**Six-axis handling robot, floor-mounted**

**Who and why**
- Integrators buy our robots through dealers, to load machines and move heavy parts between stations. They fit their own grippers and do the servicing.
- Middle price: cost matters, but a stopped cell costs the user more.
- Volume: 1,200 a year.

**Performance**
- Payload 50 kg, gripper included. Reach 2,061 mm, from the turning axis to the wrist centre.
- Travel and top speed:
  - turn ±180°, 180°/s
  - shoulder 135° forward and 90° back, 178°/s
  - elbow -70° to +161° against the lower arm, 178°/s
  - roll ±360°, 250°/s
  - bend ±125°, 250°/s
  - twist ±360°, 360°/s
- Load moments at the wrist: roll and bend 216 N m, twist 147 N m.
- Repeatability ±0.1 mm.

**Size and mass**
- At most 650 kg.
- With the wrist straight, the front 700 mm of the arm, counted back from the wrist centre, passes a round 300 mm opening.

**Fits**
- Foot, for the floor plates in use: eight 22 mm holes on 230 x 385 and 400 x 320 mm about the turning axis; two 12 H7 dowel holes 195 mm behind it, 195 mm to each side.
- Tool face ISO 9409-1-80-6-M8.
- Separate control cabinet: three-phase 200 V, 4 kVA.
- For the user, from base to upper arm: 20 signal wires with an earth, and two air lines at 5 bar.

**Safety and service**
- ISO 10218-1. Mechanical stops on turn, shoulder and elbow should halt the loaded arm from full speed.
- The arm must not drop when power fails.
- Positions survive power-off and a change of back-up supply.
- Grease can be changed without dismantling.
- Indoors, 0 to 45 °C, dust and oil mist.

**Our means**
- Own machining, sheet metal, welding, moulding, painting and assembly. Outside suppliers for castings, forgings, extrusions, plastics, heat treatment, electronics, drives and bearings.

**Design reasoning**

**What the stretched arm asks**

The hardest steady case is the arm stretched level. 50 kg weighs 490 N. The wrist's 216 N m puts the load's centre 216/490 = 0.44 m from the bend axis. That governs the shoulder, so I choose the geometry to spare it.

I set the shoulder 145 mm forward of the turning axis and 540 mm up. The lower arm is 870 mm. The roll axis lies 210 mm above the elbow, and the wrist is 1,025 mm along it. Reach is 145 + 870 + √(1025² + 210²) = 2,061 mm. With no forward offset the arms would be 145 mm longer, and the payload alone would add 71 N m at the shoulder.

With the load at the flange, 181 mm past the wrist centre, the payload takes 490 x 2.097 = 1,028 N m. I estimate the arm's own weight at 1,555 N m, so about 2,580 in all. A 3.7 kW motor gives 23.5 N m; through 141:1 at 80% that is 2,650 N m. The margin is thin, and it decides most of what sits further out.

**Where the motors go**

A parallel link would let the elbow motor stay down at the shoulder, but its bars fall into line within 180° and the elbow needs 231°. So the elbow has its own motor and reducer on its axis. A spring or gas balancer would relieve the shoulder, but it adds mass and a part to service, and the motor just carries the load without it, if the load's centre is at the flange.

The three wrist motors weigh 7.5 kg each. At the wrist they would add 22.5 x 9.81 x 1.025 = 226 N m to elbow and shoulder, three times the shoulder's margin. Nor would three of them side by side pass the 300 mm opening, as each is 130 mm square. I put them over the elbow axis and drive through the forearm.

A fork would hold the upper arm from both sides, but it would stand where the casing and motors swing. I use one lower arm at the side, and let the reducers' main bearings take the tilting moment.

**Six drives**

All six reducers are bought cycloidal units, for low lost motion and tolerance of shock. Motor speed is axis speed times ratio.

| Axis | Ratio | Motor rpm, needed / top | Rated N m | Steady load N m |
|---|---|---|---|---|
| Turn | 122.5 | 3,675 / 3,800 | 1,800 | none |
| Shoulder | 141 | 4,183 / 4,300 | 2,650 | 2,580; 2,710 at the wrist's limit |
| Elbow | 141 | 4,183 / 4,300 | 1,225 | about 1,100 |
| Roll | 78.7 | 3,278 / 3,700 | 250 | 216 |
| Bend | 81 | 3,375 / 3,700 | 245 | 216 |
| Twist | 57 | 3,420 / 3,700 | 167 | 147 |

The elbow's load is 490 x 1.48 = 725 N m from the payload with its centre at the wrist's limit, plus about 380 for forearm and wrist. The wrist axes are coupled: roll and bend each add up to 42 rpm to the shafts that pass through them. The twist motor then needs 3,503 rpm, still under its top speed.

The shoulder's output is held by eighteen M10 and six M16 screws. The M10s alone, on 220 mm at 45 kN each and friction 0.15, hold 18 x 45,000 x 0.15 x 0.11 = 13.4 kN m against a 6.7 kN m peak.

**Three drives down one tube**

The wrist motors stand 84 mm from the roll axis. One turns the forearm through a hollow reducer. The others turn two tubes, 28 mm and 15 mm across, one inside the other. Mitre gears take the outer one to the bend reducer. The inner one goes on through a mitre pair, three spur gears in the wrist's side and a second mitre pair to the twist reducer.

The roll shaft runs in two taper roller bearings 59 mm apart. The payload's moment there is 216 + 490 x 0.711 = 564 N m, which alone puts just under 10 kN on each. Both tubes float on splines, since the aluminium forearm grows more than steel: 11e-6 x 669 x 40 K = 0.3 mm, against 0.5 mm of float at each end.

**Castings, gears and sheet**

At 1,200 a year the large hollow pieces are cored sand castings with milled seats. The base is grey iron, the head and lower arm ductile iron. The lower arm is a box about 206 by 101 mm with 11 mm walls at its upper opening. Even the shoulder's full 6.7 kN m gives only 6.7e6/255,000 = 26 MPa there, so the section serves stiffness.

Above the elbow I change to A356. In iron, the forearm's tube alone would weigh 7 kg more and cost the shoulder about 100 N m. The forearm's narrowest place is 69 mm outside and 50 inside; at the bend drive's 610 N m peak it sees 610,000/23,400 = 26 MPa.

The spur gears are 42CrMo4, bought tempered, finish-hobbed and then nitrided. Nitriding keeps their form, so the flanks need no grinding. Brackets and guards are laser-cut sheet, bent where needed and powder-coated.

**A full turn, with a stop at each end**

A fixed stop and a fixed dog both take up angle, so they can't allow ±180°. The dog under the head therefore pushes a lever that swings 15° each way before it meets a urethane pad. Shoulder and elbow have pads on abutments in the castings.

The pads are sized by the force that the reducers can bear for a moment. At half squeeze I estimate 350 J for the turn, 800 J for the shoulder and 300 J for the elbow. At full speed and reach the payload alone carries ½ x 50 x 7.0² = 1,225 J in the turn and about 1,060 J at the shoulder. Neither pad can absorb that.

**Cables through the turning axis**

The harness is 32 mm across and rises through a fixed pipe of 57 mm bore in the hollow turn reducer. It twists over a 950 mm loop between two rubber-lined saddles. Two motors are fed at the head. From there it climbs the outside of the lower arm, crosses at the elbow and fans out to the other four. The user's wires and hoses end at a plate on the casing.

The encoders are absolute. A board behind a hatch has two battery sockets, so the new pack goes on before the old comes off. Six encoders at 25 µA draw 5.2 Ah in about four years with the cabinet off.

**Assembly and service**

The order is base, turn reducer, head, shoulder reducer, lower arm. The elbow casing is built on a bench and hoisted on. Then the roll axis is pointed up, the two tubes stand on their rear stubs, and the finished forearm and wrist are lowered over them. The fits meet one after another, at 28, 22, 18 and 14 mm from home, so nobody has to find two at once. The harness follows, base end first down the pipe. The grease rooms have ports outside, and the motors unbolt from outside, once the arm is propped, since their brakes go with them.

**Check against the brief**

- Payload: with the load's centre at the flange the shoulder has 3% in hand, but that rests on my estimate of the arm's own weight, so it is to be tested. Missed by about 2% when stretched level with the centre at the wrist's limit: 0.26 m more adds 127 N m, so about 2,710 against 2,650. Moves through that pose are fine; long holds there need the brake. To close the gap the shoulder needs a motor of at least 2,710/(141 x 0.8) = 24.0 N m, its final size set once the arm is weighed with its dampers and stronger neck.
- Reach: met, 2,061 mm.
- Travel: met. The pads stand about a degree past the main axes' ends, the forearm's neck has about 4 mm of room at 125° of bend, and nothing limits roll and twist. Speeds: met by motor speed; time to reach them is to be tested.
- Wrist moments: met, with 13 to 16% in hand for the wrist's own weight. The twist reducer and flange, 5 kg at 0.14 m, take 7 N m of the bend's 29.
- Repeatability: to be tested. I estimate 1.5 arcmin of lost motion at the flange. As 0.1 mm at full reach is 0.17 arcmin of turn, the axes' return errors have to be summed before release.
- Opening: met. The wrist sweeps about 270 mm.
- Mass: met as drawn, 550 kg, with 100 kg left for the dampers, neck and larger motor.
- Floor plate and tool face: met, with eight 22 mm and two reamed 12 mm holes on the brief's centres, and six M8 on 80 mm. The shoulder's peak torque alone loads the outer anchors with 6,700 x 0.2/0.213 = 6,300 N each.
- Stops at full speed: missed for turn and shoulder, which I expect to catch the load at about 55% and 70% of full speed with the brake's help. The elbow's pad misses too: the payload at the flange brings ½ x 50 x 3.8² = 360 J against its 300, and about 530 J with the load's centre at the wrist's limit. What its brake adds is to be tested. Stronger pads would overload the reducers. For ISO 10218-1 this stays open, as do its stop circuit and moving the arm without power, which needs a release switch for each brake. All three axes need hydraulic dampers instead, with a longer stroke at no more force; the stroke has to be worked out for arm and load together, and will take room in the castings. The turn's dog and lever must be reshaped with it, or they part before the stroke ends. The model below still lacks these dampers, the stronger elbow neck and the larger shoulder motor, and it can't be released without all three.
- Power failure: every motor has a spring brake. The shoulder's must hold 2,710/141 = 19 N m, and stop a moving arm besides; its torque is still to be set, then to be tested.
- Supply: to be tested. The motors add up to 11.4 kW, so 4 kVA holds only as an average, which has to be worked out for a work cycle.
- User's wires and air, retained positions: met, by 23 wires and an earth, two PU hoses stressed to 0.5 x 2.5/1.5 = 0.8 MPa, and the two battery sockets.
- Grease change: met. In the flange's centre the twist drive's outlet would lie behind the user's gripper, so a floor in the flange turns the grease aside to a plug in the rim. For that the flange is 20 mm thick where 14 would carry the tool; the 6 mm and 0.25 kg more are in the shoulder's sums. The other drives have both ports in reach too.
- Dust, oil mist and temperature: lip seals at the joints; to be tested. Servo motors are usually rated at 40 °C, so their torque at 45 °C has to be worked out.
- Price: not costed.

The elbow casing's neck is the most stressed casting. I estimate about 130 MPa in the hardest move, so it goes first on the test rig. Sand-cast A356-T6 endures only about 60 MPa over many millions of cycles, and a crack here would drop the load. The neck needs a deeper section, sized to stay well below that limit, and the shoulder must carry the added weight.

design.py (build123d, millimetres) builds the pieces and their assembly, and ends with product, the parts list, where each made piece names the folder of its shop programs. Its other words: bodies: what moves as one, the first standing still; joins: how the copies of a body hold; joints: a tree, each at 0 in the pose drawn; stops: copies that meet at the end of a range; couples: gears, screws, belts and cables; followers: pushed along until they touch; order: each copy with the way it comes from, and how far; show: about six seconds of the product at work; stands: false if it is held, hung or bolted down; mounted: what a wall, door or bench holds; pushed: stays until it is moved on; yearly: how many are made in a year; spec: the ratings, loads, sizes and flows of such a product; turn: leaves its place by turning; drives: what moves each axis; tools: tool points with their payload; harnesses: wires and cables with their ends, holds and runs, cut to length; tolerances: datums, sizes and fits that matter, by piece. Part 1 of 4:

FILE: design.py
"""Six-axis handling robot: 50 kg payload, 2061 mm reach, 550 kg. Forward is -x; the lower arm is on the +y side."""

import functools
import math
from collections import defaultdict, namedtuple

from build123d import *


# ---------------------------------------------------------------- axes and pose
SHOULDER_X, SHOULDER_Z = -145, 540
LOWER_ARM, ELBOW_RISE, FOREARM, WRIST = 870, 210, 1025, 181
LEAN, TILT = 42, 2
STOCK = 3  # machining stock on castings
DRAFT, BLEND = 1.5, 6  # on castings; where ribs and pads run into their walls
LEAD_IN = 0.5  # chamfer on seats, spigots and shaft ends
EDGE_BREAK = 0.3  # on the open cut edges and hole mouths of the large castings; they are drawn sharp
RAMP_ANGLE, O_RING_RAMP = 20, 1.5  # lead-ins that a seal passes or that find their way unseen; how far an O-ring's opens the seat, a side
SPIGOT_PLAY, PILOT_PLAY = 0.04, 0.1  # off the diameter of a spigot that slides into its seat: of steel, of aluminium
BEARING_GRIP, RING_GRIP, CUP_GRIP = 0.01, 0.02, 0.03  # on a bearing seat's diameter: in steel or iron; a ball race and a tapered cup in aluminium
HUB_GRIP = 0.06  # of a wheel that its fit alone keeps on
PITCH = {3: 0.5, 4: 0.7, 5: 0.8, 6: 1, 8: 1.25, 10: 1.5, 12: 1.75, 16: 2, 9.73: 0.907, 16.66: 1.337, 35: 1.5}
R1_8, R3_8 = 9.73, 16.66  # grease ports, ISO 7 pipe threads
CLEAR = {3: 3.4, 4: 4.5, 5: 5.5, 6: 6.6, 8: 9, 10: 11, 12: 13.5, 16: 17.5}
CAP_HEAD = {3: (5.5, 2.5), 4: (7, 3), 5: (8.5, 4), 6: (10, 5), 8: (13, 6), 10: (16, 8), 12: (18, 10), 16: (24, 14)}  # ISO 4762: head, key

# ---------------------------------------------------------------- places
WAYS = {"+X": ((0, 1, 0), (1, 0, 0)), "-X": ((0, 1, 0), (-1, 0, 0)), "+Y": ((1, 0, 0), (0, 1, 0)),
        "-Y": ((1, 0, 0), (0, -1, 0)), "+Z": ((1, 0, 0), (0, 0, 1)), "-Z": ((1, 0, 0), (0, 0, -1))}
ON_FLOOR = (Align.CENTER, Align.CENTER, Align.MIN)
FLIP = Rot(180, 0, 0)


def facing(out, point=(0, 0, 0)):
    """A place whose z axis points the named way."""
    return Plane(point, *WAYS[out]).location


def polar(radius, angle, centre=(0, 0)):
    return centre[0] + radius * math.cos(math.radians(angle)), centre[1] + radius * math.sin(math.radians(angle))


def spaced(count, first=0):
    return [first + 360 * k / count for k in range(count)]


def grouped(middles, count, step):
    return [middle + step * (k - (count - 1) / 2) for middle in middles for k in range(count)]


def bolt_circle(place, pattern, level=0):
    """The points of a pattern (circle diameter, angles) about a place's z axis."""
    return [tuple((place * Pos(*polar(pattern[0] / 2, angle), level)).position) for angle in pattern[1]]


# ---------------------------------------------------------------- features
def outline(points, radius=0):
    """A face with rounded corners; a third number on a point is that corner's own radius."""
    with BuildSketch() as sketch:
        with BuildLine():
            Polyline(*[p[:2] for p in points], close=True)
        make_face()
        for p in points:
            if r := p[2] if len(p) > 2 else radius:
                fillet(sketch.vertices().sort_by_distance((*p[:2], 0))[0], r)
    return sketch.face()


def prism(out, level, points, height, radius=0, taper=0):
    """An outline, in the two coordinates across the named way, extruded that way from a level."""
    origin = [level * abs(k) for k in WAYS[out][1]]
    side = -1 if out in ("-X", "+Y", "-Z") else 1
    sketch = facing(out, origin) * outline([(p[0], side * p[1], *p[2:]) for p in points], radius)
    with BuildPart() as feature:
        extrude(sketch, height, dir=WAYS[out][1])
        if taper:
            walls = [f for f in feature.faces() if abs(f.normal_at().dot(Vector(WAYS[out][1]))) < 0.5]
            draft(walls, Plane(origin, z_dir=WAYS[out][1]), taper)
    return feature.part


def corners(u0, u1, v0, v1):
    return [(u0, v0), (u1, v0), (u1, v1), (u0, v1)]


def square(width, turn=0, centre=(0, 0)):
    return [polar(width / math.sqrt(2), angle, centre) for angle in spaced(4, 45 + turn)]


def revolved(points, place=Location(), radius=0):
    """An outline of (radius, height) points turned about a place's z axis."""
    sketch = Plane.XZ * outline(points, radius)
    with BuildPart() as feature:
        revolve(sketch, Axis.Z)
    return place * feature.part


def rod(d, low, high, place=Location()):
    return place * Solid.make_cylinder(d / 2, high - low, Plane((0, 0, low)))


def boss(d, height, place, edge=2):
    """A round boss with draft, d across its top."""
    return revolved([(0, 0), (d / 2 + height * math.tan(math.radians(3)), 0), (d / 2, height, edge), (0, height)], place)


def edges_at(shape, axis, level):
    return shape.edges().filter_by(lambda e: all(abs((e @ t).dot(axis.direction) - level) < 0.01 for t in (0, 0.3, 0.7)))


def eased(shape, axis, level, radius):
    """The shape with its edges at one level rounded."""
    return shape.fillet(radius, edges_at(shape, axis, level))


# kind: drill, ream or tap. sink: a counterbore or spot face (diameter, depth). Depths count from the points.
Holes = namedtuple("Holes", "name out points kind d depth through sink", defaults=(False, None))
# steps: (diameter, depth) from the mouth inward, each with a lead-in. ramp: the mouth has the longer lead-in of an O-ring.
Seat = namedtuple("Seat", "name out point steps ramp", defaults=(False,))


def tap_drill(d):
    return round((d - PITCH[d]) * 2) / 2 if d > 14 else round(d - PITCH[d] + 0.001, 1)


def ramp_length(rise):
    return rise / math.tan(math.radians(RAMP_ANGLE))


def drilled_depth(holes):
    return holes.depth + (1 if holes.through else 3 * PITCH[holes.d] if holes.kind == "tap" else 0)


def bores(features):
    """What the drills, taps and cutters take out for these holes and seats."""
    tools = []
    for f in features:
        if isinstance(f, Seat):
            points, top = [], 0
            for d, depth in f.steps:
                wide, deep = (O_RING_RAMP, ramp_length(O_RING_RAMP)) if f.ramp and not top else (LEAD_IN, LEAD_IN)
                points += [(d / 2 + wide, -top), (d / 2, -top - deep), (d / 2, -depth)]
                top = depth
            tools.append(revolved([(0, STOCK + 1), (points[0][0], STOCK + 1), *points, (0, -top)], facing(f.out, f.point)))
            continue
        r, end = f.d / 2, drilled_depth(f)
        points = [(0, STOCK + 1), (f.sink[0] / 2, STOCK + 1), (f.sink[0] / 2, -f.sink[1]), (r, -f.sink[1])] if f.sink else [(0, 1), (r, 1)]
        if f.kind == "tap" and not f.through:
            points += [(r, -f.depth), (tap_drill(f.d) / 2, -f.depth)]
            r = tap_drill(f.d) / 2
        hole = revolved([*points, (r, -end), (0, -end - (0 if f.through else r * math.tan(math.radians(20))))])
        tools += [facing(f.out, p) * hole for p in f.points]
    return tools


def skim(out, point, d):
    """The stock that a face mill takes off a round face."""
    return rod(d, 0, 3 * STOCK, facing(out, point))


# ---------------------------------------------------------------- bought drives: the sizes that the links are built round
# A reducer's z runs from its input to its output, from the seat of its case flange. Pairs are (diameter, level).
Reducer = namedtuple("Reducer", "spigot flange body output bore case_screws output_screws ratio")
TURN_GEAR = Reducer((280, -32), (356, 30), (310, 63), (250, 78), 92, (333, spaced(12, 15)),
                    {12: (262, [*grouped([12], 3, 12), *grouped([102], 4, 12), *grouped([232], 5, 12)])}, 35)
SHOULDER_GEAR = Reducer((280, -25), (325, 30), (280, 75), (245, 90), 38, (300, spaced(16, 11.25)),
                        {10: (220, grouped([0, 180], 9, 12)), 16: (160, grouped([0, 180], 3, 22))}, 141)
ELBOW_GEAR = Reducer((205, -20), (244, 24), (205, 58), (180, 71), 30, (226, spaced(16, 11.25)),
                     {12: (150, grouped([90, 210, 330], 4, 20)), 10: (100, grouped([90, 210, 330], 2, 30))}, 141)
ROLL_GEAR = Reducer((108, -11), (142, 12), (116, 48), (96, 46), 42, (130, spaced(12, 15)), {8: (48, spaced(10, 18))}, 59)
BEND_GEAR = Reducer((105, -8), (146, 18), (120, 40), (96, 46), 22, (133, spaced(16, 11.25)), {8: (76, spaced(10))}, 81)
TWIST_GEAR = Reducer((105, -14), (146, 18), (116, 33), (96, 39), 22, (130, spaced(12, 15)), {8: (76, spaced(6, 30)[1:])}, 57)

# A motor's z runs out along its shaft from the flange; its sockets face +x. stator, brake, end: how far back each part reaches.
Motor = namedtuple("Motor", "width flange pilot screws screw shaft key stator brake end cap socket")
LARGE_MOTOR = Motor(176, 20, 114.3, (200, spaced(4, 45)), 12, (35, 60), (10, 20.8), 126, 168, 200, 88, 36)
ELBOW_MOTOR = Motor(130, 13, 110, (145, spaced(4, 45)), 8, (22, 40), (6, 13.8), 116, 160, 190, 88, 24)
WRIST_MOTOR = ELBOW_MOTOR._replace(stator=88, brake=132, end=162)


# ---------------------------------------------------------------- stops of the three main axes
# A lug meets a urethane block a degree past the end of its range, and squeezes it against an abutment in the casting; the block's
# screw is sunk below half its thickness. Squeezed that far, the blocks of turn, shoulder and elbow take 350, 800 and 300 J and push back
# with 36, 56 and 40 kN, about the most that their reducers bear for a moment. A block that has been struck is replaced.
# A stop's place lies on its abutment, with z toward the lug and x outward along the block's length.
Pad = namedtuple("Pad", "length width t")
LEVER_PAD, SHOULDER_PAD, ELBOW_PAD = Pad(52, 30, 40), Pad(62, 38, 60), Pad(36, 48, 32)
PAD_ROUND, PAD_DRAFT, PAD_GRIP = 5, 0.6, 0.5
PAD_SHOULDER, PAD_HEAD = (6, 10), (10, 4.5)  # ISO 7379: diameter, length
PAD_SCREW = Holes("pad screw", "+Z", [(0, 0, 0)], "tap", 5, 11)


def on_abutment(place, x, view="XZ"):
    """A point along an abutment's face, in two of the casting's coordinates."""
    return tuple(getattr((place * Pos(x, 0)).position, axis) for axis in view)


def pad_holes(places):
    return [place * hole for hole in bores([PAD_SCREW]) for place in places]


# ---------------------------------------------------------------- base
FOOT, FOOT_T, FOOT_NOTCH = 455, 30, 10
DRUM_D, DRUM_TOP, DRUM_FLOOR = 358, 182, (128, 146)
BOX_X, BOX_W, BOX_TOP, BOX_STRIP = (226, 383), 270, 215, 3
BOX_MOUTH = corners(-114, 114, 30, 194)
BOTTOM_RECESS, BOTTOM_SCREWS = (324, 10), (302, spaced(6, 30))
ANCHORS = [(sx * x, sy * y) for x, y in ((115, 192.5), (200, 160)) for sx in (-1, 1) for sy in (-1, 1)]
PANEL_SCREWS = [*[(y, z) for y in (-123, 123) for z in (22, 112, 202)], *[(y, z) for y in (-53, 53) for z in (20, 204)]]
LEVER_PIVOT, LEVER_SWING, PIVOT_FACE = (356, 0, 220), 15, 46
PIVOT_SEAT = (20, 8)  # takes the lever's side load
LEVER_L, LEVER_W, LEVER_T, LEVER_EYE = 168, 34, 20, 23
LEVER_SIDE = [(-LEVER_L, LEVER_W / 2, 10), (-32, LEVER_W / 2, 12), (-16, LEVER_EYE, 10), (LEVER_EYE, LEVER_EYE, 22)]
LEVER_PAD_AT, LEVER_PAD_SKEW = 114, 6  # from the pivot; the lever first touches a pad's near corner, and lies flat on it this much later
LEVER_PAD_OFF = LEVER_W / 2 + LEVER_PAD.t - (LEVER_PAD_AT - LEVER_PAD.length / 2 + PAD_ROUND - 1) * math.tan(math.radians(LEVER_PAD_SKEW))
LEVER_STOPS = {side: Pos(*LEVER_PIVOT[:2], BOX_TOP + 0.5 + LEVER_PAD.width / 2) * Rot(0, 0, -side * (LEVER_SWING + LEVER_PAD_SKEW))
               * Plane((-LEVER_PAD_AT, side * LEVER_PAD_OFF, 0), (-1, 0, 0), (0, -side, 0)).location for side in (-1, 1)}
STOP_BLOCK_X, STOP_BLOCK_Y, STOP_BLOCK_TOP, TURN_MARK_ANGLE = (231, 290), 128, 248, -21
BASE_MARK = (*polar(287, TURN_MARK_ANGLE), STOP_BLOCK_TOP)
SADDLE_PITCH, BASE_CLAMP = 56, (240, 10, 72)  # on a rib that faces the box's mouth
EARTH_BAR, EARTH_BAR_PITCH = (BASE_CLAMP[0], -20, 151), 100  # on a beam above it, whose face is masked in painting
TURN_OUTLET = (0, 180.3, 144)  # level with the well's floor: new grease from the head has to pass through the reducer
SUMP, SUMP_Y = (20, 8), 122  # the hollow that the outlet drains: diameter, depth
TURN_AT = facing("+Z", (0, 0, DRUM_TOP))
BASE_CUTS = [
    Seat("reducer seat", "+Z", (0, 0, DRUM_TOP), [(TURN_GEAR.spigot[0], 33)], True),
    Seat("cable pipe seat", "+Z", (0, 0, DRUM_FLOOR[1]), [(65, 20)]),
    Seat("bottom recess", "-Z", (0, 0, 0), [BOTTOM_RECESS]),
    Holes("anchor holes", "+Z", [(*p, FOOT_T) for p in ANCHORS], "drill", 22, FOOT_T + STOCK, True, (40, 2)),
    Holes("dowel holes", "+Z", [(195, y, FOOT_T) for y in (-195, 195)], "ream", 12, FOOT_T + STOCK, True),
    Holes("reducer screws", "+Z", bolt_circle(TURN_AT, TURN_GEAR.case_screws), "tap", 12, 24),
    Holes("lever screw", "+Z", [LEVER_PIVOT], "tap", 10, 29, True, PIVOT_SEAT),
    Holes("grease way", "+Y", [TURN_OUTLET], "drill", 10, 52, True),
    Holes("grease outlet", "+Y", [TURN_OUTLET], "tap", R3_8, 12),
    Holes("bottom cover screws", "-Z", bolt_circle(Location(), BOTTOM_SCREWS, BOTTOM_RECESS[1]), "tap", 6, 11),
    Holes("outside earth screw", "+Z", [(-68, -198, FOOT_T)], "tap", 8, 15),
    Holes("switch bracket screws", "+Z", [(x, -118, BOX_TOP + BOX_STRIP) for x in (304, 367)], "tap", 5, 8),
    Holes("panel screws", "+X", [(BOX_X[1], *p) for p in PANEL_SCREWS], "tap", 6, 11),
    Holes("saddle screws", "+X", bolt_circle(facing("+X", BASE_CLAMP), (SADDLE_PITCH, [90, 270])), "tap", 6, 11),
    Holes("earth bar screws", "+X", bolt_circle(facing("+X", EARTH_BAR), (EARTH_BAR_PITCH, [0, 180])), "tap", 6, 12),
]


@functools.cache
def base_casting():
    half, inner = FOOT / 2, DRUM_D / 2 - 13
    side = [(-half, -half, 55), (-88, -half, 30), (-66, FOOT_NOTCH - half, 30), (66, FOOT_NOTCH - half, 30), (88, -half, 30)]
    foot = [(*polar(math.hypot(x, y), math.degrees(math.atan2(y, x)) + turn), r) for turn in spaced(4) for x, y, r in side]
    with BuildPart() as base:
        add(eased(prism("+Z", -STOCK, foot, FOOT_T + STOCK, taper=DRAFT), Axis.Z, FOOT_T, 4))
        add(revolved([(0, 20), (194, 20), (194, FOOT_T - 1), (184, FOOT_T + 1, 8), (DRUM_D / 2, DRUM_TOP + STOCK), (0, DRUM_TOP + STOCK)]))
        rib = Solid.make_loft([(Pos(0, 0, z) * outline(corners(170, reach, -w, w), 7)).outer_wire() for z, reach, w in ((25, 218, 16), (178, 198, 12))])
        with PolarLocations(0, 4, 45):
            add(eased(rib, Axis.Z, 178, 5))
        fillet(base.edges(Select.NEW), BLEND)
        add(eased(prism("+Z", -STOCK, corners(100, 240, -130, 130), 176 + STOCK, taper=DRAFT), Axis.Z, 176, 6))
        add(eased(prism("+Z", -STOCK, corners(BOX_X[0] - 4, BOX_X[1] + 5.5, -BOX_W / 2 - 4, BOX_W / 2 + 4), BOX_TOP + STOCK, 9, 1), Axis.Z, BOX_TOP, 4))
        for side, place in LEVER_STOPS.items():  # blocks behind the stop pads
            face = [on_abutment(place * Pos(0, 0, STOCK + 1), x, "XY") for x in (38, -32)]
            add(prism("+Z", 205, [*face, *[(x, side * STOP_BLOCK_Y) for x in STOP_BLOCK_X[::-1]]], STOP_BLOCK_TOP + STOCK - 205, 6, 2))
        add(prism("+Z", BOX_TOP - 1, corners(292, 379, -130, -106), BOX_STRIP + 1, 5, 10))  # pad for a limit switch
        add(boss(40, 11, Pos(*LEVER_PIVOT[:2], 212)))
        add(revolved([(0, -9), (140, -9), (140, FOOT_T), (inner + 4, FOOT_T, 8), (inner, DRUM_FLOOR[0], 12), (29, DRUM_FLOOR[0]), (29, DRUM_FLOOR[1] + STOCK),
                      (44, DRUM_FLOOR[1] + STOCK), (48, DRUM_FLOOR[1] - 2), (135, DRUM_FLOOR[1] - 2, 3), (137, 190), (0, 190)]), mode=Mode.SUBTRACT)
        add(boss(SUMP[0], SUMP[1], facing("-Z", (0, SUMP_Y, DRUM_FLOOR[1]))), mode=Mode.SUBTRACT)
        add(prism("+X", 100, corners(-116, 116, 28, 116), 150, 14), mode=Mode.SUBTRACT)
        add(prism("+X", 100, corners(-34, 34, 9, 50), 150, 8), mode=Mode.SUBTRACT)
        add(prism("+X", 190, corners(-113, 113, 34, 163), 60, 14), mode=Mode.SUBTRACT)
        add(prism("+X", BOX_X[0] + 12, corners(-124, 124, 12, BOX_TOP - 12), 125, 10), mode=Mode.SUBTRACT)
        add(prism("+X", 350, BOX_MOUTH, 50, 10), mode=Mode.SUBTRACT)
        add([prism("+X", 256, [(side * 50, 205), (side * 126, 205), (side * 126, 160)], 14) for side in LEVER_STOPS])  # gussets under the stop blocks
        add(boss(34, 12, facing("-Z", (*LEVER_PIVOT[:2], 205))))
        add(prism("+Z", 8, corners(BASE_CLAMP[0] - 22, BASE_CLAMP[0], BASE_CLAMP[1] - 14, BASE_CLAMP[1] + 14), 160, 4))
        add(prism("-X", EARTH_BAR[0], corners(EARTH_BAR[1] - 60, EARTH_BAR[1] + 60, EARTH_BAR[2] - 9, 168), 22, 3))
    return base.part


def make_base():
    with BuildPart() as base:
        add(base_casting())
        add([skim("-Z", (80, 0, 0), 900), skim("+X", (BOX_X[1], 0, 110), 400), skim("+Z", (0, 0, DRUM_TOP), 380), skim("+Z", (0, 0, DRUM_FLOOR[1]), 110),
             skim("+Z", (260, 0, STOP_BLOCK_TOP), 300), skim("+Z", LEVER_PIVOT, PIVOT_FACE)], mode=Mode.SUBTRACT)
        add([prism("+Z", BOX_TOP, [on_abutment(place * Pos(0, 0, z), x, "XY") for x, z in corners(-45, 45, 0, 3 * STOCK)], 40) for place in LEVER_STOPS.values()], mode=Mode.SUBTRACT)
        add(bores(BASE_CUTS) + pad_holes(LEVER_STOPS.values()), mode=Mode.SUBTRACT)
    return base.part


# ---------------------------------------------------------------- turning head
HEAD_Z, HEAD_PLATE, HEAD_DOME = 260, 290, 328
HEAD_D, DOME_D, WALL_D, WALL_Y = 472, 372, 334, (30, 75)
TURN_MODULE, TURN_TEETH = 2, (32, 112)
PEDESTAL = polar(TURN_MODULE * sum(TURN_TEETH) / 2, -57)
PEDESTAL_TOP, SHOULDER_BOSS_Y, SHOULDER_FLOOR_Y, SHOULDER_MOTOR_TURN = 462, -12, 51, 58
LARGE_ADAPTER_T, SMALL_ADAPTER_T, ADAPTER_SPIGOT = 18, 16, 4
LARGE_ADAPTER_SCREWS, SMALL_ADAPTER_SCREWS = (150, [90, 270]), (130, [30, 210])
FORK_PADS, FORK_PAD_Y, FORK_SCREW_Z = (-105, 105), 222, (277, 312)
# Back and forward: the lower arm's lean at the end of its range, and where the pad's face then lies across the arm.
SHOULDER_STOPS = [Pos(SHOULDER_X, 0, SHOULDER_Z) * Rot(0, lean, 0) * Plane((face + side * SHOULDER_PAD.t, 98, 218), (0, 0, 1), (-side, 0, 0)).location
                  for lean, face, side in ((90, 5, 1), (-135, -65, -1))]
STOP_POST_Y, TOP_LUG_T = (79, 117), 20
GUARD_SCREWS, TRAY_SCREWS = [(122, 74), (150, 74)], [(58, 148), (102, 138)]
SHOULDER_MARK_X, CLIP_SCREW = -45, (-72, -152, HEAD_DOME)
HEAD_MARKS = (*polar(267, TURN_MARK_ANGLE), HEAD_PLATE), (SHOULDER_X + SHOULDER_MARK_X, WALL_Y[1] - 22, 734)
SHOULDER_AT = facing("+Y", (SHOULDER_X, WALL_Y[1], SHOULDER_Z))
TURN_MOTOR_AT = facing("-Z", (*PEDESTAL, PEDESTAL_TOP + LARGE_ADAPTER_T))
SHOULDER_MOTOR_AT = facing("+Y", (SHOULDER_X, SHOULDER_BOSS_Y - LARGE_ADAPTER_T, SHOULDER_Z)) * Rot(0, 0, SHOULDER_MOTOR_TURN)
HEAD_PORTS = {"turn in": (PEDESTAL[0], PEDESTAL[1] - 72, 418), "turn vent": (12, 104, HEAD_DOME),
              "shoulder": bolt_circle(SHOULDER_AT, (240, [236]), -45)[0], "breather": bolt_circle(SHOULDER_AT, (228, [256]), -45)[0]}
HEAD_CUTS = [
    Seat("gear room and seal seat", "-Z", (0, 0, HEAD_Z), [(240, 41), (85, 52), (68, 69)]),
    Seat("pinion bore", "+Z", (*PEDESTAL, PEDESTAL_TOP), [(LARGE_MOTOR.pilot, 5), (90, 58), (80 + BEARING_GRIP, 77)]),
    Seat("reducer seat", "+Y", SHOULDER_AT.position, [(SHOULDER_GEAR.spigot[0], 27)], True),
    Seat("adapter seat", "-Y", (SHOULDER_X, SHOULDER_BOSS_Y, SHOULDER_Z), [(LARGE_MOTOR.pilot, 5)]),
    Holes("output screws", "+Z", bolt_circle(Location(), TURN_GEAR.output_screws[12], HEAD_DOME), "drill", CLEAR[12], 71, True, (20, 13)),
    Holes("limit dog holes", "+Z", bolt_circle(Location(), (424, [*grouped([0], 7, 15), *grouped([-90, 90], 3, 15)]), HEAD_PLATE), "tap", 12, 33, True),
    Holes("turn motor screws", "+Z", bolt_circle(TURN_MOTOR_AT, LARGE_MOTOR.screws, LARGE_ADAPTER_T), "tap", 12, 28, True),
    Holes("bracket screws", "+Z", [(*p, HEAD_DOME) for p in GUARD_SCREWS + TRAY_SCREWS], "tap", 8, 15),
    Holes("gauge screws", "+Z", [(225, -125, HEAD_PLATE), (239, -121, HEAD_PLATE)], "tap", 5, 8),
    Holes("clip screw", "+Z", [CLIP_SCREW], "tap", 5, 10),
    Holes("turn room vent", "+Z", [HEAD_PORTS["turn vent"]], "tap", R3_8, 28, True),
    Holes("case screws", "+Y", bolt_circle(SHOULDER_AT, SHOULDER_GEAR.case_screws), "tap", 12, 45, True),
    Holes("lifting hole", "+Y", [(SHOULDER_X - 18, WALL_Y[1], 729)], "drill", 12, 24, True),
    Holes("shoulder gauge screw", "+Y", [(SHOULDER_X - 76, WALL_Y[1], 712)], "tap", 6, 24, True),
    Holes("far fork pad screws", "+Y", [(x, FORK_PAD_Y, z) for x in FORK_PADS for z in FORK_SCREW_Z], "tap", 12, 22),
    Holes("near fork pad screws", "-Y", [(x, -FORK_PAD_Y, z) for x in FORK_PADS for z in FORK_SCREW_Z], "tap", 12, 22),
    Holes("shoulder motor screws", "-Y", bolt_circle(SHOULDER_MOTOR_AT, LARGE_MOTOR.screws, LARGE_ADAPTER_T), "tap", 12, 30),
    Holes("adapter screws", "-Y", bolt_circle(SHOULDER_MOTOR_AT, LARGE_ADAPTER_SCREWS, LARGE_ADAPTER_T), "tap", 6, 11),
    Holes("turn grease inlet", "-Y", [HEAD_PORTS["turn in"]], "tap", R1_8, 28, True),
    Holes("shoulder grease port", "-Y", [HEAD_PORTS["shoulder"]], "tap", R3_8, 21, True),
    Holes("breather port", "-Y", [HEAD_PORTS["breather"]], "tap", R1_8, 21, True),
]


@functools.cache
def head_casting():
    low, px, py = HEAD_Z - STOCK, *PEDESTAL
    axis, wall = facing("+Y", (SHOULDER_X, 0, SHOULDER_Z)), WALL_Y[1] + STOCK
    with BuildPart() as head:
        add(revolved([(0, low), (HEAD_D / 2, low), (HEAD_D / 2 - 1, HEAD_PLATE, 3), (0, HEAD_PLATE)]))
        add(prism("+Z", low, corners(-192, 300, -300, 300), 40, taper=DRAFT), mode=Mode.INTERSECT)
        add(prism("+Z", low, [(180, -112), (216, -136), (245, -139, 5), (266, -82, 4), (258, -76, 4), (258, 86), (180, 86)], HEAD_PLATE - low, 10, DRAFT))
        add(prism("+Z", low, corners(-200, -120, -188, 130), HEAD_PLATE - low, 30, DRAFT))
        add(revolved([(0, 280), (DOME_D / 2 + 8, 280), (DOME_D / 2 + 8, HEAD_PLATE - 1), (DOME_D / 2, HEAD_PLATE + 1, 6), (DOME_D / 2 - 4, HEAD_DOME, 7), (0, HEAD_DOME)]))
        for x in FORK_PADS:  # pads for the fork-lift brackets
            add(prism("+Z", low, corners(x - 22, x + 22, -FORK_PAD_Y - 5, FORK_PAD_Y + 5), HEAD_DOME - 1 - low, 4, DRAFT))
        add(prism("-Z", 280, corners(-229, -190, -16, 16), 56, 6, DRAFT))  # the dog that swings the stop lever
        # pedestal of the turn motor
        add(revolved([(0, 280), (76, 280), (76, HEAD_DOME - 1), (64, HEAD_DOME + 3, 10), (62, 422, 12), (78, 438), (0, 438)], Pos(px, py)))
        add(eased(prism("+Z", 434, square(174, centre=PEDESTAL), PEDESTAL_TOP + STOCK - 434, 18), Axis.Z, 434, 5))
        add(prism("+Z", 285, corners(px - 20, px + 20, py - 72, py), 152, 6))
        add(prism("+Z", 285, corners(px - 76, px + 78, py - 11, py + 11), 152, 6))
        # upright disc on its skirt, with the motor boss, a buttress and the top lugs
        add(revolved([(0, WALL_Y[0]), (WALL_D / 2, WALL_Y[0], 5), (WALL_D / 2, wall), (0, wall)], axis))
        add(prism("+Y", WALL_Y[0], [(-186, 280), (-52, 280), (-52, 380, 40), (-20, 450), (-268, 450), (-240, 375, 40), (-268, 312, 14)], wall - WALL_Y[0]))
        # abutments of the shoulder's stops: a post behind, a wedge in front
        (inner, outer), (top, toe) = ([on_abutment(place, side * (SHOULDER_PAD.length / 2 + 1)) for side in (-1, 1)] for place in SHOULDER_STOPS)
        add(prism("-Z", inner[1], corners(inner[0], outer[0], *STOP_POST_Y), inner[1] - HEAD_DOME + 2, 4))
        add(prism("+Y", WALL_Y[1], [top, toe, (toe[0], low), (-140, low), (-140, top[1])], STOP_POST_Y[1] - WALL_Y[1]))
        add(prism("-Y", WALL_Y[0] + 1, square(178, -SHOULDER_MOTOR_TURN, (SHOULDER_X, SHOULDER_Z)), WALL_Y[0] + 1 - SHOULDER_BOSS_Y + STOCK, 20, DRAFT))
        add(prism("+X", -212, [(40, 275), (40, 418), (-138, 418, 8), (-92, 345, 30), (-104, 275)], 24))
        add(prism("+Z", 650, corners(SHOULDER_X - 12, SHOULDER_X + 14, WALL_Y[0] - 14, WALL_Y[0] + 20), 62, 9))
        add(prism("+Y", HEAD_MARKS[1][1], corners(SHOULDER_X - 87, SHOULDER_X + 4, 670, 746), TOP_LUG_T, 9))
        # cored rooms
        add(revolved([(0, low - 1), (118, low - 1), (117, 298, 4), (30, 298), (30, 340), (0, 340)]), mode=Mode.SUBTRACT)
        add(revolved([(0, 267), (37, 267, 2), (37, 389), (42, 408), (42, 470), (0, 470)], Pos(px, py)), mode=Mode.SUBTRACT)
        add(revolved([(0, -20), (45, -20), (45, 6), (78, 8, 8), (80, SHOULDER_FLOOR_Y), (136, SHOULDER_FLOOR_Y, 4), (137, 80), (0, 80)], axis), mode=Mode.SUBTRACT)
        relief = Plane.XZ * outline([(147, low - 1), (174, low - 1), (171, 302, 8), (150, 302, 8)])
        revolve(Rot(0, 0, -25) * relief, Axis.Z, 296, mode=Mode.SUBTRACT)
    return head.part


def make_head():
    with BuildPart() as head:
        add(head_casting())
        add([skim("-Z", (0, 0, HEAD_Z), 320), skim("+Z", (*PEDESTAL, PEDESTAL_TOP), 250), skim("-Y", (SHOULDER_X, SHOULDER_BOSS_Y, SHOULDER_Z), 244),
             skim("+Y", SHOULDER_AT.position, WALL_D + 6),
             *[prism(out, y, corners(x - 25, x + 25, 240, 340), 20) for x in FORK_PADS for out, y in (("-Y", -FORK_PAD_Y), ("+Y", FORK_PAD_Y))]], mode=Mode.SUBTRACT)
        add(bores(HEAD_CUTS) + pad_holes(SHOULDER_STOPS), mode=Mode.SUBTRACT)
    return head.part


# ---------------------------------------------------------------- lower arm: z runs from the shoulder axis to the elbow axis
ARM_PARTING, ARM_WALL, ARM_FAR = 192, 11, 212
ARM_HUBS = (172, 132)
ARM_ROWS = [(20, 164, 130, 206), (95, 151, 126, 208), (170, 127, 123, 226), (245, 111, 124, 243), (320, 104, 128, 250), (395, 102, 135, 254),
            (470, 101, 143, 258), (545, 101, 152, 261), (620, 103, 160, 260), (695, 109, 164, 246), (770, 118, 162, 216), (845, 124, 158, 206)]  # z, half width, near y, far y
ARM_OPENINGS, ARM_OPENING_D = (325, 614), 88
ARM_BOSSES, ARM_BOSS_X, ARM_BOSS_Y = (320, 520), 45, 268
SHOULDER_OUTPUT_Y, ELBOW_OUTPUT_Y = (165, 190), (165, 180)  # the two faces of each bolting wall
ARM_DISH_STOCK = 2.5  # what the spot faces take off the floors of the hubs' dishes
ELBOW_WALL_Y = (52, 94)
ELBOW_MARK_ANGLE, ELBOW_LUG = -82, (217, 227)  # about the elbow's axis, from x toward z, with the forearm square to the arm
ARM_LUG, ARM_PAD_Y = (-30, 80), 152
ARM_GATE_Z, ARM_GATE_W, ARM_GATE_T = -174, 52, 14  # the pad that is left of the gate
ARM_CUTS = [
    Seat("shoulder output seat", "-Y", (0, 158, 0), [(SHOULDER_GEAR.output[0], 7)]),
    Seat("elbow output seat", "-Y", (0, 159, LOWER_ARM), [(ELBOW_GEAR.output[0], 6)]),
    *[Holes(f"shoulder M{d} screws", "+Y", bolt_circle(facing("+Y"), pattern, SHOULDER_OUTPUT_Y[1]), "drill", CLEAR[d], 28, True, (CAP_HEAD[d][0] + 3, 0))
      for d, pattern in SHOULDER_GEAR.output_screws.items()],
    *[Holes(f"elbow M{d} screws", "+Y", bolt_circle(facing("+Y", (0, 0, LOWER_ARM)), pattern, ELBOW_OUTPUT_Y[1]), "drill", CLEAR[d], 18, True, (CAP_HEAD[d][0] + 3, 0))
      for d, pattern in ELBOW_GEAR.output_screws.items()],
    Holes("grease ports", "+Y", [(0, SHOULDER_OUTPUT_Y[1], 0), (0, ELBOW_OUTPUT_Y[1], LOWER_ARM)], "tap", R3_8, 28, True, (27, 0)),
    Holes("clamp plate screws", "+Y", [(x, ARM_BOSS_Y, z) for z in ARM_BOSSES for x in (-ARM_BOSS_X, ARM_BOSS_X)], "tap", 8, 15, False, (32, 0)),
    Holes("shoulder switch holes", "-Y", [(x, ARM_LUG[1], 200) for x in (-32, -12)], "tap", 6, 10),
    Holes("gauge screws", "-Y", [*[(x, ARM_LUG[1], 224) for x in (-28, -14)], *[(x, ARM_PAD_Y, 692) for x in (-26, -12)]], "tap", 4, 8),
    Holes("elbow switch holes", "-Y", [(x, ARM_PAD_Y, 710) for x in (-28, -8)], "tap", 6, 10),
]


def arm_section(z, half, near, far, wall=0):
    """A rounded box section that is widest at the parting."""
    half, near, far = half - wall, near + wall, far - wall
    lean = math.tan(math.radians(2))
    side = [(half - lean * (ARM_PARTING - near), near, min(30 - wall, 0.85 * (ARM_PARTING - near))), (half, ARM_PARTING, 0),
            (half - lean * (far - ARM_PARTING), far, min(30 - wall, 0.7 * (far - ARM_PARTING)))]
    return (Pos(0, 0, z) * outline([*side, *[(-x, y, r) for x, y, r in side[::-1]]])).outer_wire()


@functools.cache
def arm_outside():
    big, small = ARM_HUBS
    shoulder, elbow = facing("+Y"), facing("+Y", (0, 0, LOWER_ARM))
    with BuildPart() as arm:
        add(Solid.make_loft([arm_section(*row) for row in ARM_ROWS]))
        x, y = ARM_LUG
        add([eased(prism("-Y", 135, [(x - 32, 186), (x + 32, 186), (x + 32, 246), (x - 8, 262), (x - 32, 256)], 135 - y, 9, 3), Axis.Y, y, 3),  # stop lug
             eased(prism("-Y", 175, corners(-56, 60, 670, 760), 175 - ARM_PAD_Y, 22, 25), Axis.Y, ARM_PAD_Y, 3)])  # switch pad
        fillet(arm.edges(Select.NEW), BLEND)
        for r, near, place in ((big, 108, shoulder), (small, 121, elbow)):
            add(revolved([(0, near), (r - 2, near, 2), (r, ARM_PARTING + 0.5), (r - 1, ARM_FAR, 8), (0, ARM_FAR)], place * Rot(0, 0, 90 if r == big else -90)))
        add(prism("+Y", ARM_PARTING, corners(-ARM_GATE_W / 2, ARM_GATE_W / 2, ARM_GATE_Z - STOCK, -160), ARM_GATE_T, taper=4))
        lug = [polar(r, ELBOW_LUG[k], (0, LOWER_ARM)) for r, k in corners(124, 180, 0, 1)]  # it meets both elbow stops
        add([prism(out, ARM_PARTING, lug, height, 4, 1) for out, height in (("-Y", 93), ("+Y", 10))])
        add([boss(24, ARM_BOSS_Y + STOCK - 235, facing("+Y", (x, 235, z))) for z in ARM_BOSSES for x in (-ARM_BOSS_X, ARM_BOSS_X)])
        add([revolved([(0, 100), (164, 100), (163, 121, 2), (147, 121, 3), (145, 158, 3), (120, 158), (119, 162), (0, 162)], shoulder),
             revolved([(0, 115), (125, 115), (124, 132, 2), (108, 132, 3), (106, 159, 2), (88, 159), (87, 162), (0, 162)], elbow),
             *[revolved([(0, y + ARM_DISH_STOCK), (r, y + ARM_DISH_STOCK, 4), (r + 6, 250), (0, 250)], place)
               for r, y, place in ((126, SHOULDER_OUTPUT_Y[1], shoulder), (92, ELBOW_OUTPUT_Y[1], elbow))]], mode=Mode.SUBTRACT)
    return arm.part


@functools.cache
def arm_room():
    """The hollow, with the two openings that its core stands in."""
    with BuildPart() as room:
        add(Solid.make_loft([arm_section(*row, ARM_WALL) for row in ARM_ROWS[2:-1]]))
        split(bisect_by=Plane.XY.offset(752), keep=Keep.BOTTOM)
        add([revolved([(0, 60), (ARM_OPENING_D / 2 - 3, 60), (ARM_OPENING_D / 2 + 1, 190), (0, 190)], facing("+Y", (0, 0, z))) for z in ARM_OPENINGS])
        add([rod(26, 0, 40, facing("+Y", (x, 232, z))) for z in ARM_BOSSES for x in (-ARM_BOSS_X, ARM_BOSS_X)], mode=Mode.SUBTRACT)
    return room.part


def make_lower_arm():
    with BuildPart() as arm:
        add(arm_outside())
        add(arm_room(), mode=Mode.SUBTRACT)
        add([skim("-Z", (0, ARM_PARTING, ARM_GATE_Z), 80), *bores(ARM_CUTS)], mode=Mode.SUBTRACT)
    return arm.part


# ---------------------------------------------------------------- elbow casing: its origin is on the elbow axis; stations count forward from there
PLATE_S, CASING_S, ROLL_SEAT_S, NOSE_S, DRUM_S, FOREARM_S = 70, 94, 220, 235, 311, 385
WRIST_MODULE, ROLL_TEETH, SHAFT_TEETH, GEAR_W = 1.5, (48, 64), 56, 12
WRIST_MOTORS = {name: polar(WRIST_MODULE * SHAFT_TEETH, angle, (0, ELBOW_RISE)) for name, angle in (("roll", 0), ("bend", 128), ("twist", 232))}
CASING_RIM = [(-124, 76), (22, 76), (47, 128, 5), (152, 128), (152, 280), (18, 344), (-124, 344)]
CASING_ROOM = [(-108, 92), (12, 92), (38, 132, 10), (70, 150, 10), (136, 150), (136, 270), (14, 328), (-108, 328)]
RIM_SCREWS = [(-116, 118), (-116, 210), (-116, 302), (-78, 336), (-26, 336), (58, 316), (106, 293), (144, 237), (144, 183), (122, 142), (-26, 84), (-78, 84)]
RIM_DOWELS = [(-116, 176), (82, 304)]
DOWEL_D, DOWEL_SLIP, DOWEL_POSITION = 6, 0.03, 0.03  # pressed into the casing; the motor plate is reamed so much over; the zone of each hole's axis
SIDE_Y, FAR_SIDE_Y, SIDE_PAD = -132, 154, (-199, -127, ELBOW_RISE)
SERVICE_SCREWS = [(x, z) for x in (-163, -117) for z in (152, 260)]
SHELF_SCREWS = [(-164, 287), (-133, 287)]
CROSSING_SCREWS = [(-140, 170), (-168, 198)]
ELBOW_BOSS_Y, DISC_TOP = 36, 126
# Down and up: the angle of the pad's face about the elbow's axis.
ELBOW_STOPS = [Rot(0, -angle, 0) * Plane((152, 123, side * ELBOW_PAD.t), (1, 0, 0), (0, 0, -side)).location for angle, side in ((146.3, -1), (28.7, 1))]
ELBOW_STOP_Y = 147
NECK_RELIEF = (-79, 123, 16)  # x, z and radius of the round in which the disc runs into the gearbox's joint face
ELBOW_AT = facing("+Y", (0, ELBOW_WALL_Y[1], 0))
ELBOW_MOTOR_AT = facing("+Y", (0, ELBOW_BOSS_Y - SMALL_ADAPTER_T, 0))
CASING_PORTS = {"elbow": (10, ELBOW_WALL_Y[0], -88), "roll in": (-114, FAR_SIDE_Y, 190), "roll out": (-140, FAR_SIDE_Y, 245)}


def station(s):
    """A place on the roll axis, looking forward."""
    return facing("-X", (-s, 0, ELBOW_RISE))


CASING_CUTS = [
    Seat("roll reducer seat", "-X", station(NOSE_S).position, [(ROLL_GEAR.body[0], 16)]),
    Seat("elbow reducer seat", "+Y", ELBOW_AT.position, [(ELBOW_GEAR.spigot[0], 22)], True),
    Seat("adapter seat", "-Y", (0, ELBOW_BOSS_Y, 0), [(ELBOW_MOTOR.pilot, 5)]),
    Holes("nose screws", "-X", bolt_circle(station(NOSE_S), ROLL_GEAR.case_screws), "drill", CLEAR[6], 18, True),
    Holes("motor plate screws", "+X", [(-CASING_S, *p) for p in RIM_SCREWS], "tap", 6, 15),
    Holes("dowel holes", "+X", [(-CASING_S, *p) for p in RIM_DOWELS], "ream", DOWEL_D, 12),
    Holes("case screws", "+Y", bolt_circle(ELBOW_AT, ELBOW_GEAR.case_screws), "tap", 10, 29),
    Holes("lifting hole", "-Y", [(48, ELBOW_WALL_Y[0], -150)], "drill", 11, 18, True),
    Holes("gauge screws", "-Y", [(x, ELBOW_WALL_Y[0], z) for x, z in ((-14, -147), (-18, -158), (-6, -156))], "tap", 4, 8),
    Holes("crossing bracket screws", "+Y", [(x, FAR_SIDE_Y, z) for x, z in CROSSING_SCREWS], "tap", 8, 11, False, (30, 0)),
    Holes("roll grease outlet", "+Y", [CASING_PORTS["roll out"]], "tap", R3_8, 21, True, (36, 0)),
    Holes("elbow motor screws", "-Y", bolt_circle(ELBOW_MOTOR_AT, ELBOW_MOTOR.screws, SMALL_ADAPTER_T), "tap", 8, 29),
    Holes("adapter screws", "-Y", bolt_circle(ELBOW_MOTOR_AT, SMALL_ADAPTER_SCREWS, SMALL_ADAPTER_T), "tap", 6, 23),
    Holes("side plate screws", "-Y", [(x, SIDE_Y, z) for x, z in SERVICE_SCREWS + SHELF_SCREWS], "tap", 8, 15, False, (26, 0)),
    Holes("side pad screw", "-Y", [SIDE_PAD], "tap", 6, 9),
    Holes("elbow grease inlet", "-Y", [CASING_PORTS["elbow"]], "tap", R1_8, 21, True),
    Holes("roll grease inlet", "+Y", [CASING_PORTS["roll in"]], "tap", R1_8, 21, True, (30, 0)),
]


@functools.cache
def casing_room():
    with BuildPart() as room:
        add(prism("-X", 1 + STOCK - CASING_S, CASING_ROOM, 160, 30, 1))
        add(revolved([(0, 0), (190, 0), (190, 168), (78, ROLL_SEAT_S - STOCK), (55, ROLL_SEAT_S - STOCK), (54, 245), (0, 245)], station(0)), mode=Mode.INTERSECT)
    return room.part


@functools.cache
def casing_casting():
    rear, axis = CASING_S - STOCK, station(0)
    near, far = ELBOW_WALL_Y[0], ELBOW_WALL_Y[1] + STOCK
    with BuildPart() as box:
        add(prism("-X", -rear, CASING_RIM, 160, 24, 1))
        add(revolved([(0, 0), (200, 0), (200, 180), (100, 226, 30), (80, NOSE_S + STOCK), (0, NOSE_S + STOCK)], axis), mode=Mode.INTERSECT)
        fillet(box.edges(Select.NEW), 9)
    neck = [(-rear, DISC_TOP), (-rear, 140), (-196, 140), (-190, 96, 40), (-128, -40), (-40, -40), (-40, DISC_TOP)]
    with BuildPart() as ribs:  # they carry the gearbox's floor down onto the disc
        add([prism("-X", x, [(60, foot), (60, 140), (40, 140), (-20, 86), (-90, 86), (-2, 48, 60)], thick) for x, thick, foot in ((-98, 24, -34), (-150, 20, 28))])
        add(prism("-Y", 60, [(x + 3, z, *r) for x, z, *r in neck], 150), mode=Mode.INTERSECT)
    (down_in, down_out), (up_in, up_out) = ([on_abutment(place, x) for x in (-34, out)] for place, out in zip(ELBOW_STOPS, (34, 20)))
    with BuildPart() as abutments:  # one is wedged under the gearbox's floor, the other stands on the ear; both clear the reducer and the arm's hub
        add([prism("+Y", far - 1, plan, ELBOW_STOP_Y - far + 1) for plan in ([down_in, down_out, (down_out[0], 146), (-96, 146), (-96, 121), (-78, 96)],
                                                                             [up_in, up_out, (up_out[0], DISC_TOP, 10), (64, DISC_TOP), (64, 90)])])
        add(revolved([(0, near), (126, near), (126, 117), (134, 117), (134, 160), (0, 160)], facing("+Y")), mode=Mode.SUBTRACT)
    with BuildPart() as casing:
        add(revolved([(0, near), (140, near, 6), (140, far), (0, far)], facing("+Y")))
        add(prism("+Y", near, [(36, 20), (up_out[0], 20), (up_out[0], DISC_TOP, 10), (36, DISC_TOP)], far - near))  # ear of the upper stop
        split(bisect_by=Plane.XY.offset(DISC_TOP), keep=Keep.BOTTOM)
        add(prism("+Y", near, neck, far - near))
        add(prism("+Y", near, [(-38, -120), (-36, -166, 8), (-6, -192, 6), (32, -152, 4), (36, -168, 6), (66, -166, 14), (66, -110)], 18))
        add(prism("-Y", near + 1, square(134), near + 1 - ELBOW_BOSS_Y + STOCK, 16, DRAFT))
        add(ribs.part)
        add([box.part, *abutments.solids()])
        add(prism("-X", -208, [(-46, 280), (-26, 372, 20), (-22, 408, 16), (22, 408, 16), (26, 372, 20), (46, 280)], 16))  # lifting lug
        add(rod(22, 0, 40, facing("-X", (-200, 0, 384))), mode=Mode.SUBTRACT)
        add([boss(19, 17, facing("-Y", (x, SIDE_Y - STOCK + 17, z))) for x, z in SERVICE_SCREWS + SHELF_SCREWS])
        add(prism("-Y", -110, corners(SIDE_PAD[0] - 11, SIDE_PAD[0] + 11, ELBOW_RISE - 27, ELBOW_RISE + 27), -110 - SIDE_PAD[1], 4, 3))
        add([boss(d, 12, facing("+Y", (x, FAR_SIDE_Y + STOCK - 12, z)))
             for d, (x, z) in zip((22, 22, 19, 28), [*CROSSING_SCREWS, CASING_PORTS["roll in"][::2], CASING_PORTS["roll out"][::2]])])
        add([casing_room(), rod(2 * NECK_RELIEF[2], near - 1, far + 1, facing("+Y", (NECK_RELIEF[0], 0, NECK_RELIEF[1])))], mode=Mode.SUBTRACT)
        add(revolved([(0, 30), (40, 30), (41, 75), (99, 75, 4), (100, 100), (0, 100)], facing("+Y")), mode=Mode.SUBTRACT)
    return casing.part


def make_elbow_casing():
    with BuildPart() as casing:
        add(casing_casting())
        add([prism("+X", -CASING_S, [(-130, 70), (26, 70), (50, DISC_TOP - 3), (160, DISC_TOP - 3), (160, 350), (-130, 350)], 2 * STOCK),
             skim("-X", station(NOSE_S).position, 200), rod(146, 0, 2 * STOCK, station(ROLL_SEAT_S) * FLIP),
             skim("+Y", ELBOW_AT.position, 250), skim("-Y", (0, ELBOW_BOSS_Y, 0), 186)], mode=Mode.SUBTRACT)
        add(bores(CASING_CUTS) + pad_holes(ELBOW_STOPS), mode=Mode.SUBTRACT)
    return casing.part


PLATE_T = CASING_S - PLATE_S
# The twist wheel overhangs a double-row angular bearing. Its seat is 0.1 short, so that a steel ring clamps its outer race
TWIST_BEARING, TWIST_BEARING_S, RETAINER_SCREWS = (15, 32, 13), 90.5, (42, spaced(3, 60))
PLATE_BOSS_D, PLATE_BOSS_S = 52, TWIST_BEARING_S + TWIST_BEARING[2] - 0.1

MOTOR_PLATE_CUTS = [
    *[Seat(f"{name} motor seat", "+X", (-PLATE_S, *p), [(WRIST_MOTOR.pilot, PLATE_T + 0.5)]) for name, p in WRIST_MOTORS.items()],
    Seat("bearing seat", "-X", station(PLATE_BOSS_S).position, [(TWIST_BEARING[1] - RING_GRIP, PLATE_BOSS_S - TWIST_BEARING_S), (21, PLATE_BOSS_S - TWIST_BEARING_S + 3.5)]),
    Holes("retainer screws", "+X", bolt_circle(station(PLATE_S), RETAINER_SCREWS), "drill", CLEAR[4], PLATE_BOSS_S - PLATE_S, True, (8, 6.5)),
    Holes("motor screws", "+X", [q for p in WRIST_MOTORS.values() for q in bolt_circle(facing("+X", (-PLATE_S, *p)), WRIST_MOTOR.screws)], "tap", 8, 14),
    Holes("rim screws", "+X", [(-PLATE_S, *p) for p in RIM_SCREWS], "drill", CLEAR[6], PLATE_T, True, (11, 6.5)),
    Holes("dowel holes", "+X", [(-PLATE_S, *p) for p in RIM_DOWELS], "ream", DOWEL_D + DOWEL_SLIP, PLATE_T, True),
]


@functools.cache
def motor_plate_casting():
    with BuildPart() as plate:
        add(prism("-X", STOCK - PLATE_S, CASING_RIM, CASING_S - PLATE_S + 2 * STOCK, 24, 2))
        add(boss(PLATE_BOSS_D + 4, 14, station(PLATE_BOSS_S + STOCK - 14), 1))
        add([revolved([(0, -5), (51.5, -5), (52.5, 30), (0, 30)], facing("-X", (-PLATE_S, *p))) for p in WRIST_MOTORS.values()], mode=Mode.SUBTRACT)
    return plate.part


def make_motor_plate():
    with BuildPart() as plate:
        add(motor_plate_casting())
        add([skim("+X", station(PLATE_S).position, 420), skim("-X", station(PLATE_BOSS_S).position, 70),
             revolved(corners(PLATE_BOSS_D / 2, 210, 0, 20), station(CASING_S))], mode=Mode.SUBTRACT)
        add(bores(MOTOR_PLATE_CUTS), mode=Mode.SUBTRACT)
    return plate.part


# ---------------------------------------------------------------- forearm and wrist: their origin is the wrist centre
FOREARM_END, FOREARM_FLANGE = FOREARM - FOREARM_S, (148, 15)
FOREARM_SCREWS = (130, spaced(12, 15))
FOREARM_TUBE = [(36.5, 0), (34.5, 115, 100), (47.5, 172, 150), (49.5, 300, 900), (49.5, 500, 900), (56, FOREARM_END - FOREARM_FLANGE[1])]  # radius, x, blend
FOREARM_BORE = [(25, -60), (25, 32), (18, 33), (18, 80), (25, 92), (25, 118, 50), (39, 176, 100), (41, 300), (41, FOREARM_END + 10)]
FOREARM_PADS, FOREARM_PAD_Z = (203, 406), 57
BODY_NEAR, BODY_FLANGE_Y, BODY_R, BODY_FLANGE_D = -38, (44, 58), 45, 150
BODY_FLARE = [(BODY_R, 16, 25), (59, BODY_FLANGE_Y[0], 2)]
NECK_BEARINGS = (42, 62)  # where the two bearings of the bend stub begin
NECK_MOUTH, SLEEVE_THREAD = 53, 35
NECK_CIRCLIP = (44.5, 1.85)  # DIN 472 groove for a 42 bore
NECK_PAD, NECK_MARK_X = (98, -37), 68  # for the zeroing gauge and mark
BEND_AT = facing("+Y", (0, BODY_FLANGE_Y[1], 0))
FOREARM_CUTS = [
    Seat("neck bore", "-X", (-NECK_MOUTH, 0, 0), [(56, NECK_MOUTH + 36), (42 - RING_GRIP, NECK_MOUTH + NECK_BEARINGS[1] + 9)]),
    Seat("drum seat", "+X", (FOREARM_END, 0, 0), [(90, 5)]),
    Seat("reducer seat", "+Y", BEND_AT.position, [(BEND_GEAR.spigot[0], 9), (58, 46)]),
    Seat("sleeve seat", "-Y", (0, BODY_NEAR, 0), [(40, 3)]),
    Holes("sleeve thread", "-Y", [(0, BODY_NEAR + 3, 0)], "tap", SLEEVE_THREAD, 14, True),
    Holes("flange screws", "+X", bolt_circle(facing("+X", (FOREARM_END, 0, 0)), FOREARM_SCREWS), "drill", CLEAR[8], FOREARM_FLANGE[1], True),
    Holes("case screws", "+Y", bolt_circle(BEND_AT, BEND_GEAR.case_screws), "tap", 6, 14, True),
    Holes("pad screws", "+Z", [(x, 0, FOREARM_PAD_Z) for x in FOREARM_PADS], "tap", 8, 10),
    Holes("gauge screws", "-Y", [(NECK_PAD[0] + x, NECK_PAD[1], z) for x, z in ((-10, 7), (9, 7), (9, -7))], "tap", 4, 6),
]


@functools.cache
def forearm_casting():
    along, across, back = facing("+X"), facing("+Y"), FOREARM_END - FOREARM_FLANGE[1]
    with BuildPart() as forearm:
        add(revolved([(0, 0), *FOREARM_TUBE, (FOREARM_FLANGE[0] / 2, back, 2), (FOREARM_FLANGE[0] / 2, FOREARM_END + STOCK), (0, FOREARM_END + STOCK)], along))
        add(revolved([(0, BODY_NEAR - STOCK), (BODY_R, BODY_NEAR - STOCK, 5), *BODY_FLARE, (BODY_FLANGE_D / 2, BODY_FLANGE_Y[0], 2),
                      (BODY_FLANGE_D / 2, BODY_FLANGE_Y[1] + STOCK), (0, BODY_FLANGE_Y[1] + STOCK)], across * Rot(0, 0, 180)))
        rib = Solid.make_loft([(Pos(0, 0, x) * outline([(44, -w), (top, -4, 2), (top, 4, 2), (44, w)])).outer_wire() for x, top, w in ((490, 48.5, 7), (back + 2, 73, 13))])
        add([along * Rot(0, 0, angle) * rib for angle in spaced(6, 30)])
        for x, flare, crest in zip(FOREARM_PADS, (28, 58), (9.5, 7)):  # pads for the user's equipment
            add(Solid.make_loft([(Pos(x, 0, z) * outline(corners(-a, a, -b, b), 5)).outer_wire() for z, a, b in ((24, flare, 42), (FOREARM_PAD_Z + STOCK, crest, 16))]))
        add(prism("-Y", -26, corners(NECK_MARK_X - 10, NECK_PAD[0] + 17, -13, 13), -26 - NECK_PAD[1], 4, 5))
        add(revolved([(0, -60), *FOREARM_BORE, (0, FOREARM_END + 10)], along), mode=Mode.SUBTRACT)
        add(revolved([(0, -18), (24, -18, 6), (26, 52), (49, 52), (50, 70), (0, 70)], across), mode=Mode.SUBTRACT)
    return forearm.part


def make_forearm():
    with BuildPart() as forearm:
        add(forearm_casting())
        add([skim("+X", (FOREARM_END, 0, 0), 170), skim("+Y", BEND_AT.position, 170), skim("-Y", (0, BODY_NEAR, 0), 110),
             *[skim("+Z", (x, 0, FOREARM_PAD_Z), 50) for x in FOREARM_PADS]], mode=Mode.SUBTRACT)
        add(bores(FOREARM_CUTS), mode=Mode.SUBTRACT)
        add(rod(NECK_CIRCLIP[0], NECK_BEARINGS[0] - NECK_CIRCLIP[1], NECK_BEARINGS[0], facing("+X")), mode=Mode.SUBTRACT)
    return forearm.part


CROSS_TEETH = 25  # the three spur gears under the cover
CROSS_X = -2 * WRIST_MODULE * CROSS_TEETH
CHEEK_Y, GEAR_FLOOR_Y, RING_Y, RING_D = (-67, -40), -52, (62, 84), (154, 190)
CHEEK = [(-121, -30, 20), (-100, -47, 20), (-33, -48, 100), (57, -43, 14), (57, 43, 14), (-33, 48, 100), (-100, 47, 20), (-121, 30, 20)]
GEAR_POCKET_W, COVER_T, COVER_CROWN = 54, 9, 14
COVER_SCREWS = [(x, side * z) for x, z in ((-94, 37), (-33, 38), (42, 33)) for side in (-1, 1)]
RING_SCREWS = (172, spaced(8, 22.5))
TWIST_AT = facing("-X", (-122, 0, 0))
BEND_RANGE, NECK_ROOM = 125, 80  # each way; the round that the housing leaves free for the forearm's neck at both ends of it
TWIST_PORT = (-92, 0, -48)  # sunk, so that its plug passes the neck; the grease leaves by a plug in the tool flange's rim
HOUSING_CUTS = [
    Seat("reducer seat", "-X", TWIST_AT.position, [(TWIST_GEAR.spigot[0], 15), (36, 47)]),
    Seat("ring bore", "+Y", (0, RING_Y[1], 0), [(RING_D[0], 23)]),
    Seat("pivot bearing seat", "-Y", (0, GEAR_FLOOR_Y, 0), [(52 - RING_GRIP, 13)]),
    Seat("sleeve seat", "-Y", (CROSS_X, GEAR_FLOOR_Y, 0), [(40, 17)]),
    Holes("sleeve thread", "-Y", [(CROSS_X, BODY_NEAR + 3, 0)], "tap", SLEEVE_THREAD, 14, True),
    Holes("idler pin hole", "-Y", [(CROSS_X / 2, GEAR_FLOOR_Y, 0)], "ream", 11.98, 12, True),
    Holes("cover screws", "-Y", [(x, CHEEK_Y[0], z) for x, z in COVER_SCREWS], "tap", 6, 14),
    Holes("case screws", "-X", bolt_circle(TWIST_AT, TWIST_GEAR.case_screws), "tap", 6, 14),
    Holes("ring screws", "+Y", bolt_circle(facing("+Y"), (RING_SCREWS[0], grouped([0], 6, 45)), RING_Y[1]), "tap", 6, RING_Y[1] - RING_Y[0], True),
    Holes("ring screws at the web", "+Y", bolt_circle(facing("+Y"), (RING_SCREWS[0], grouped([180], 2, 45)), RING_Y[1]), "tap", 6, 17),
    Holes("grease way", "-Z", [TWIST_PORT], "drill", 6, 31, True),
    Holes("grease inlet", "-Z", [TWIST_PORT], "tap", R1_8, 10),
]
MITRE_ROOM = (tap_drill(SLEEVE_THREAD), -5)  # the drilled way of the second cross shaft's mitre gear: diameter, how far in
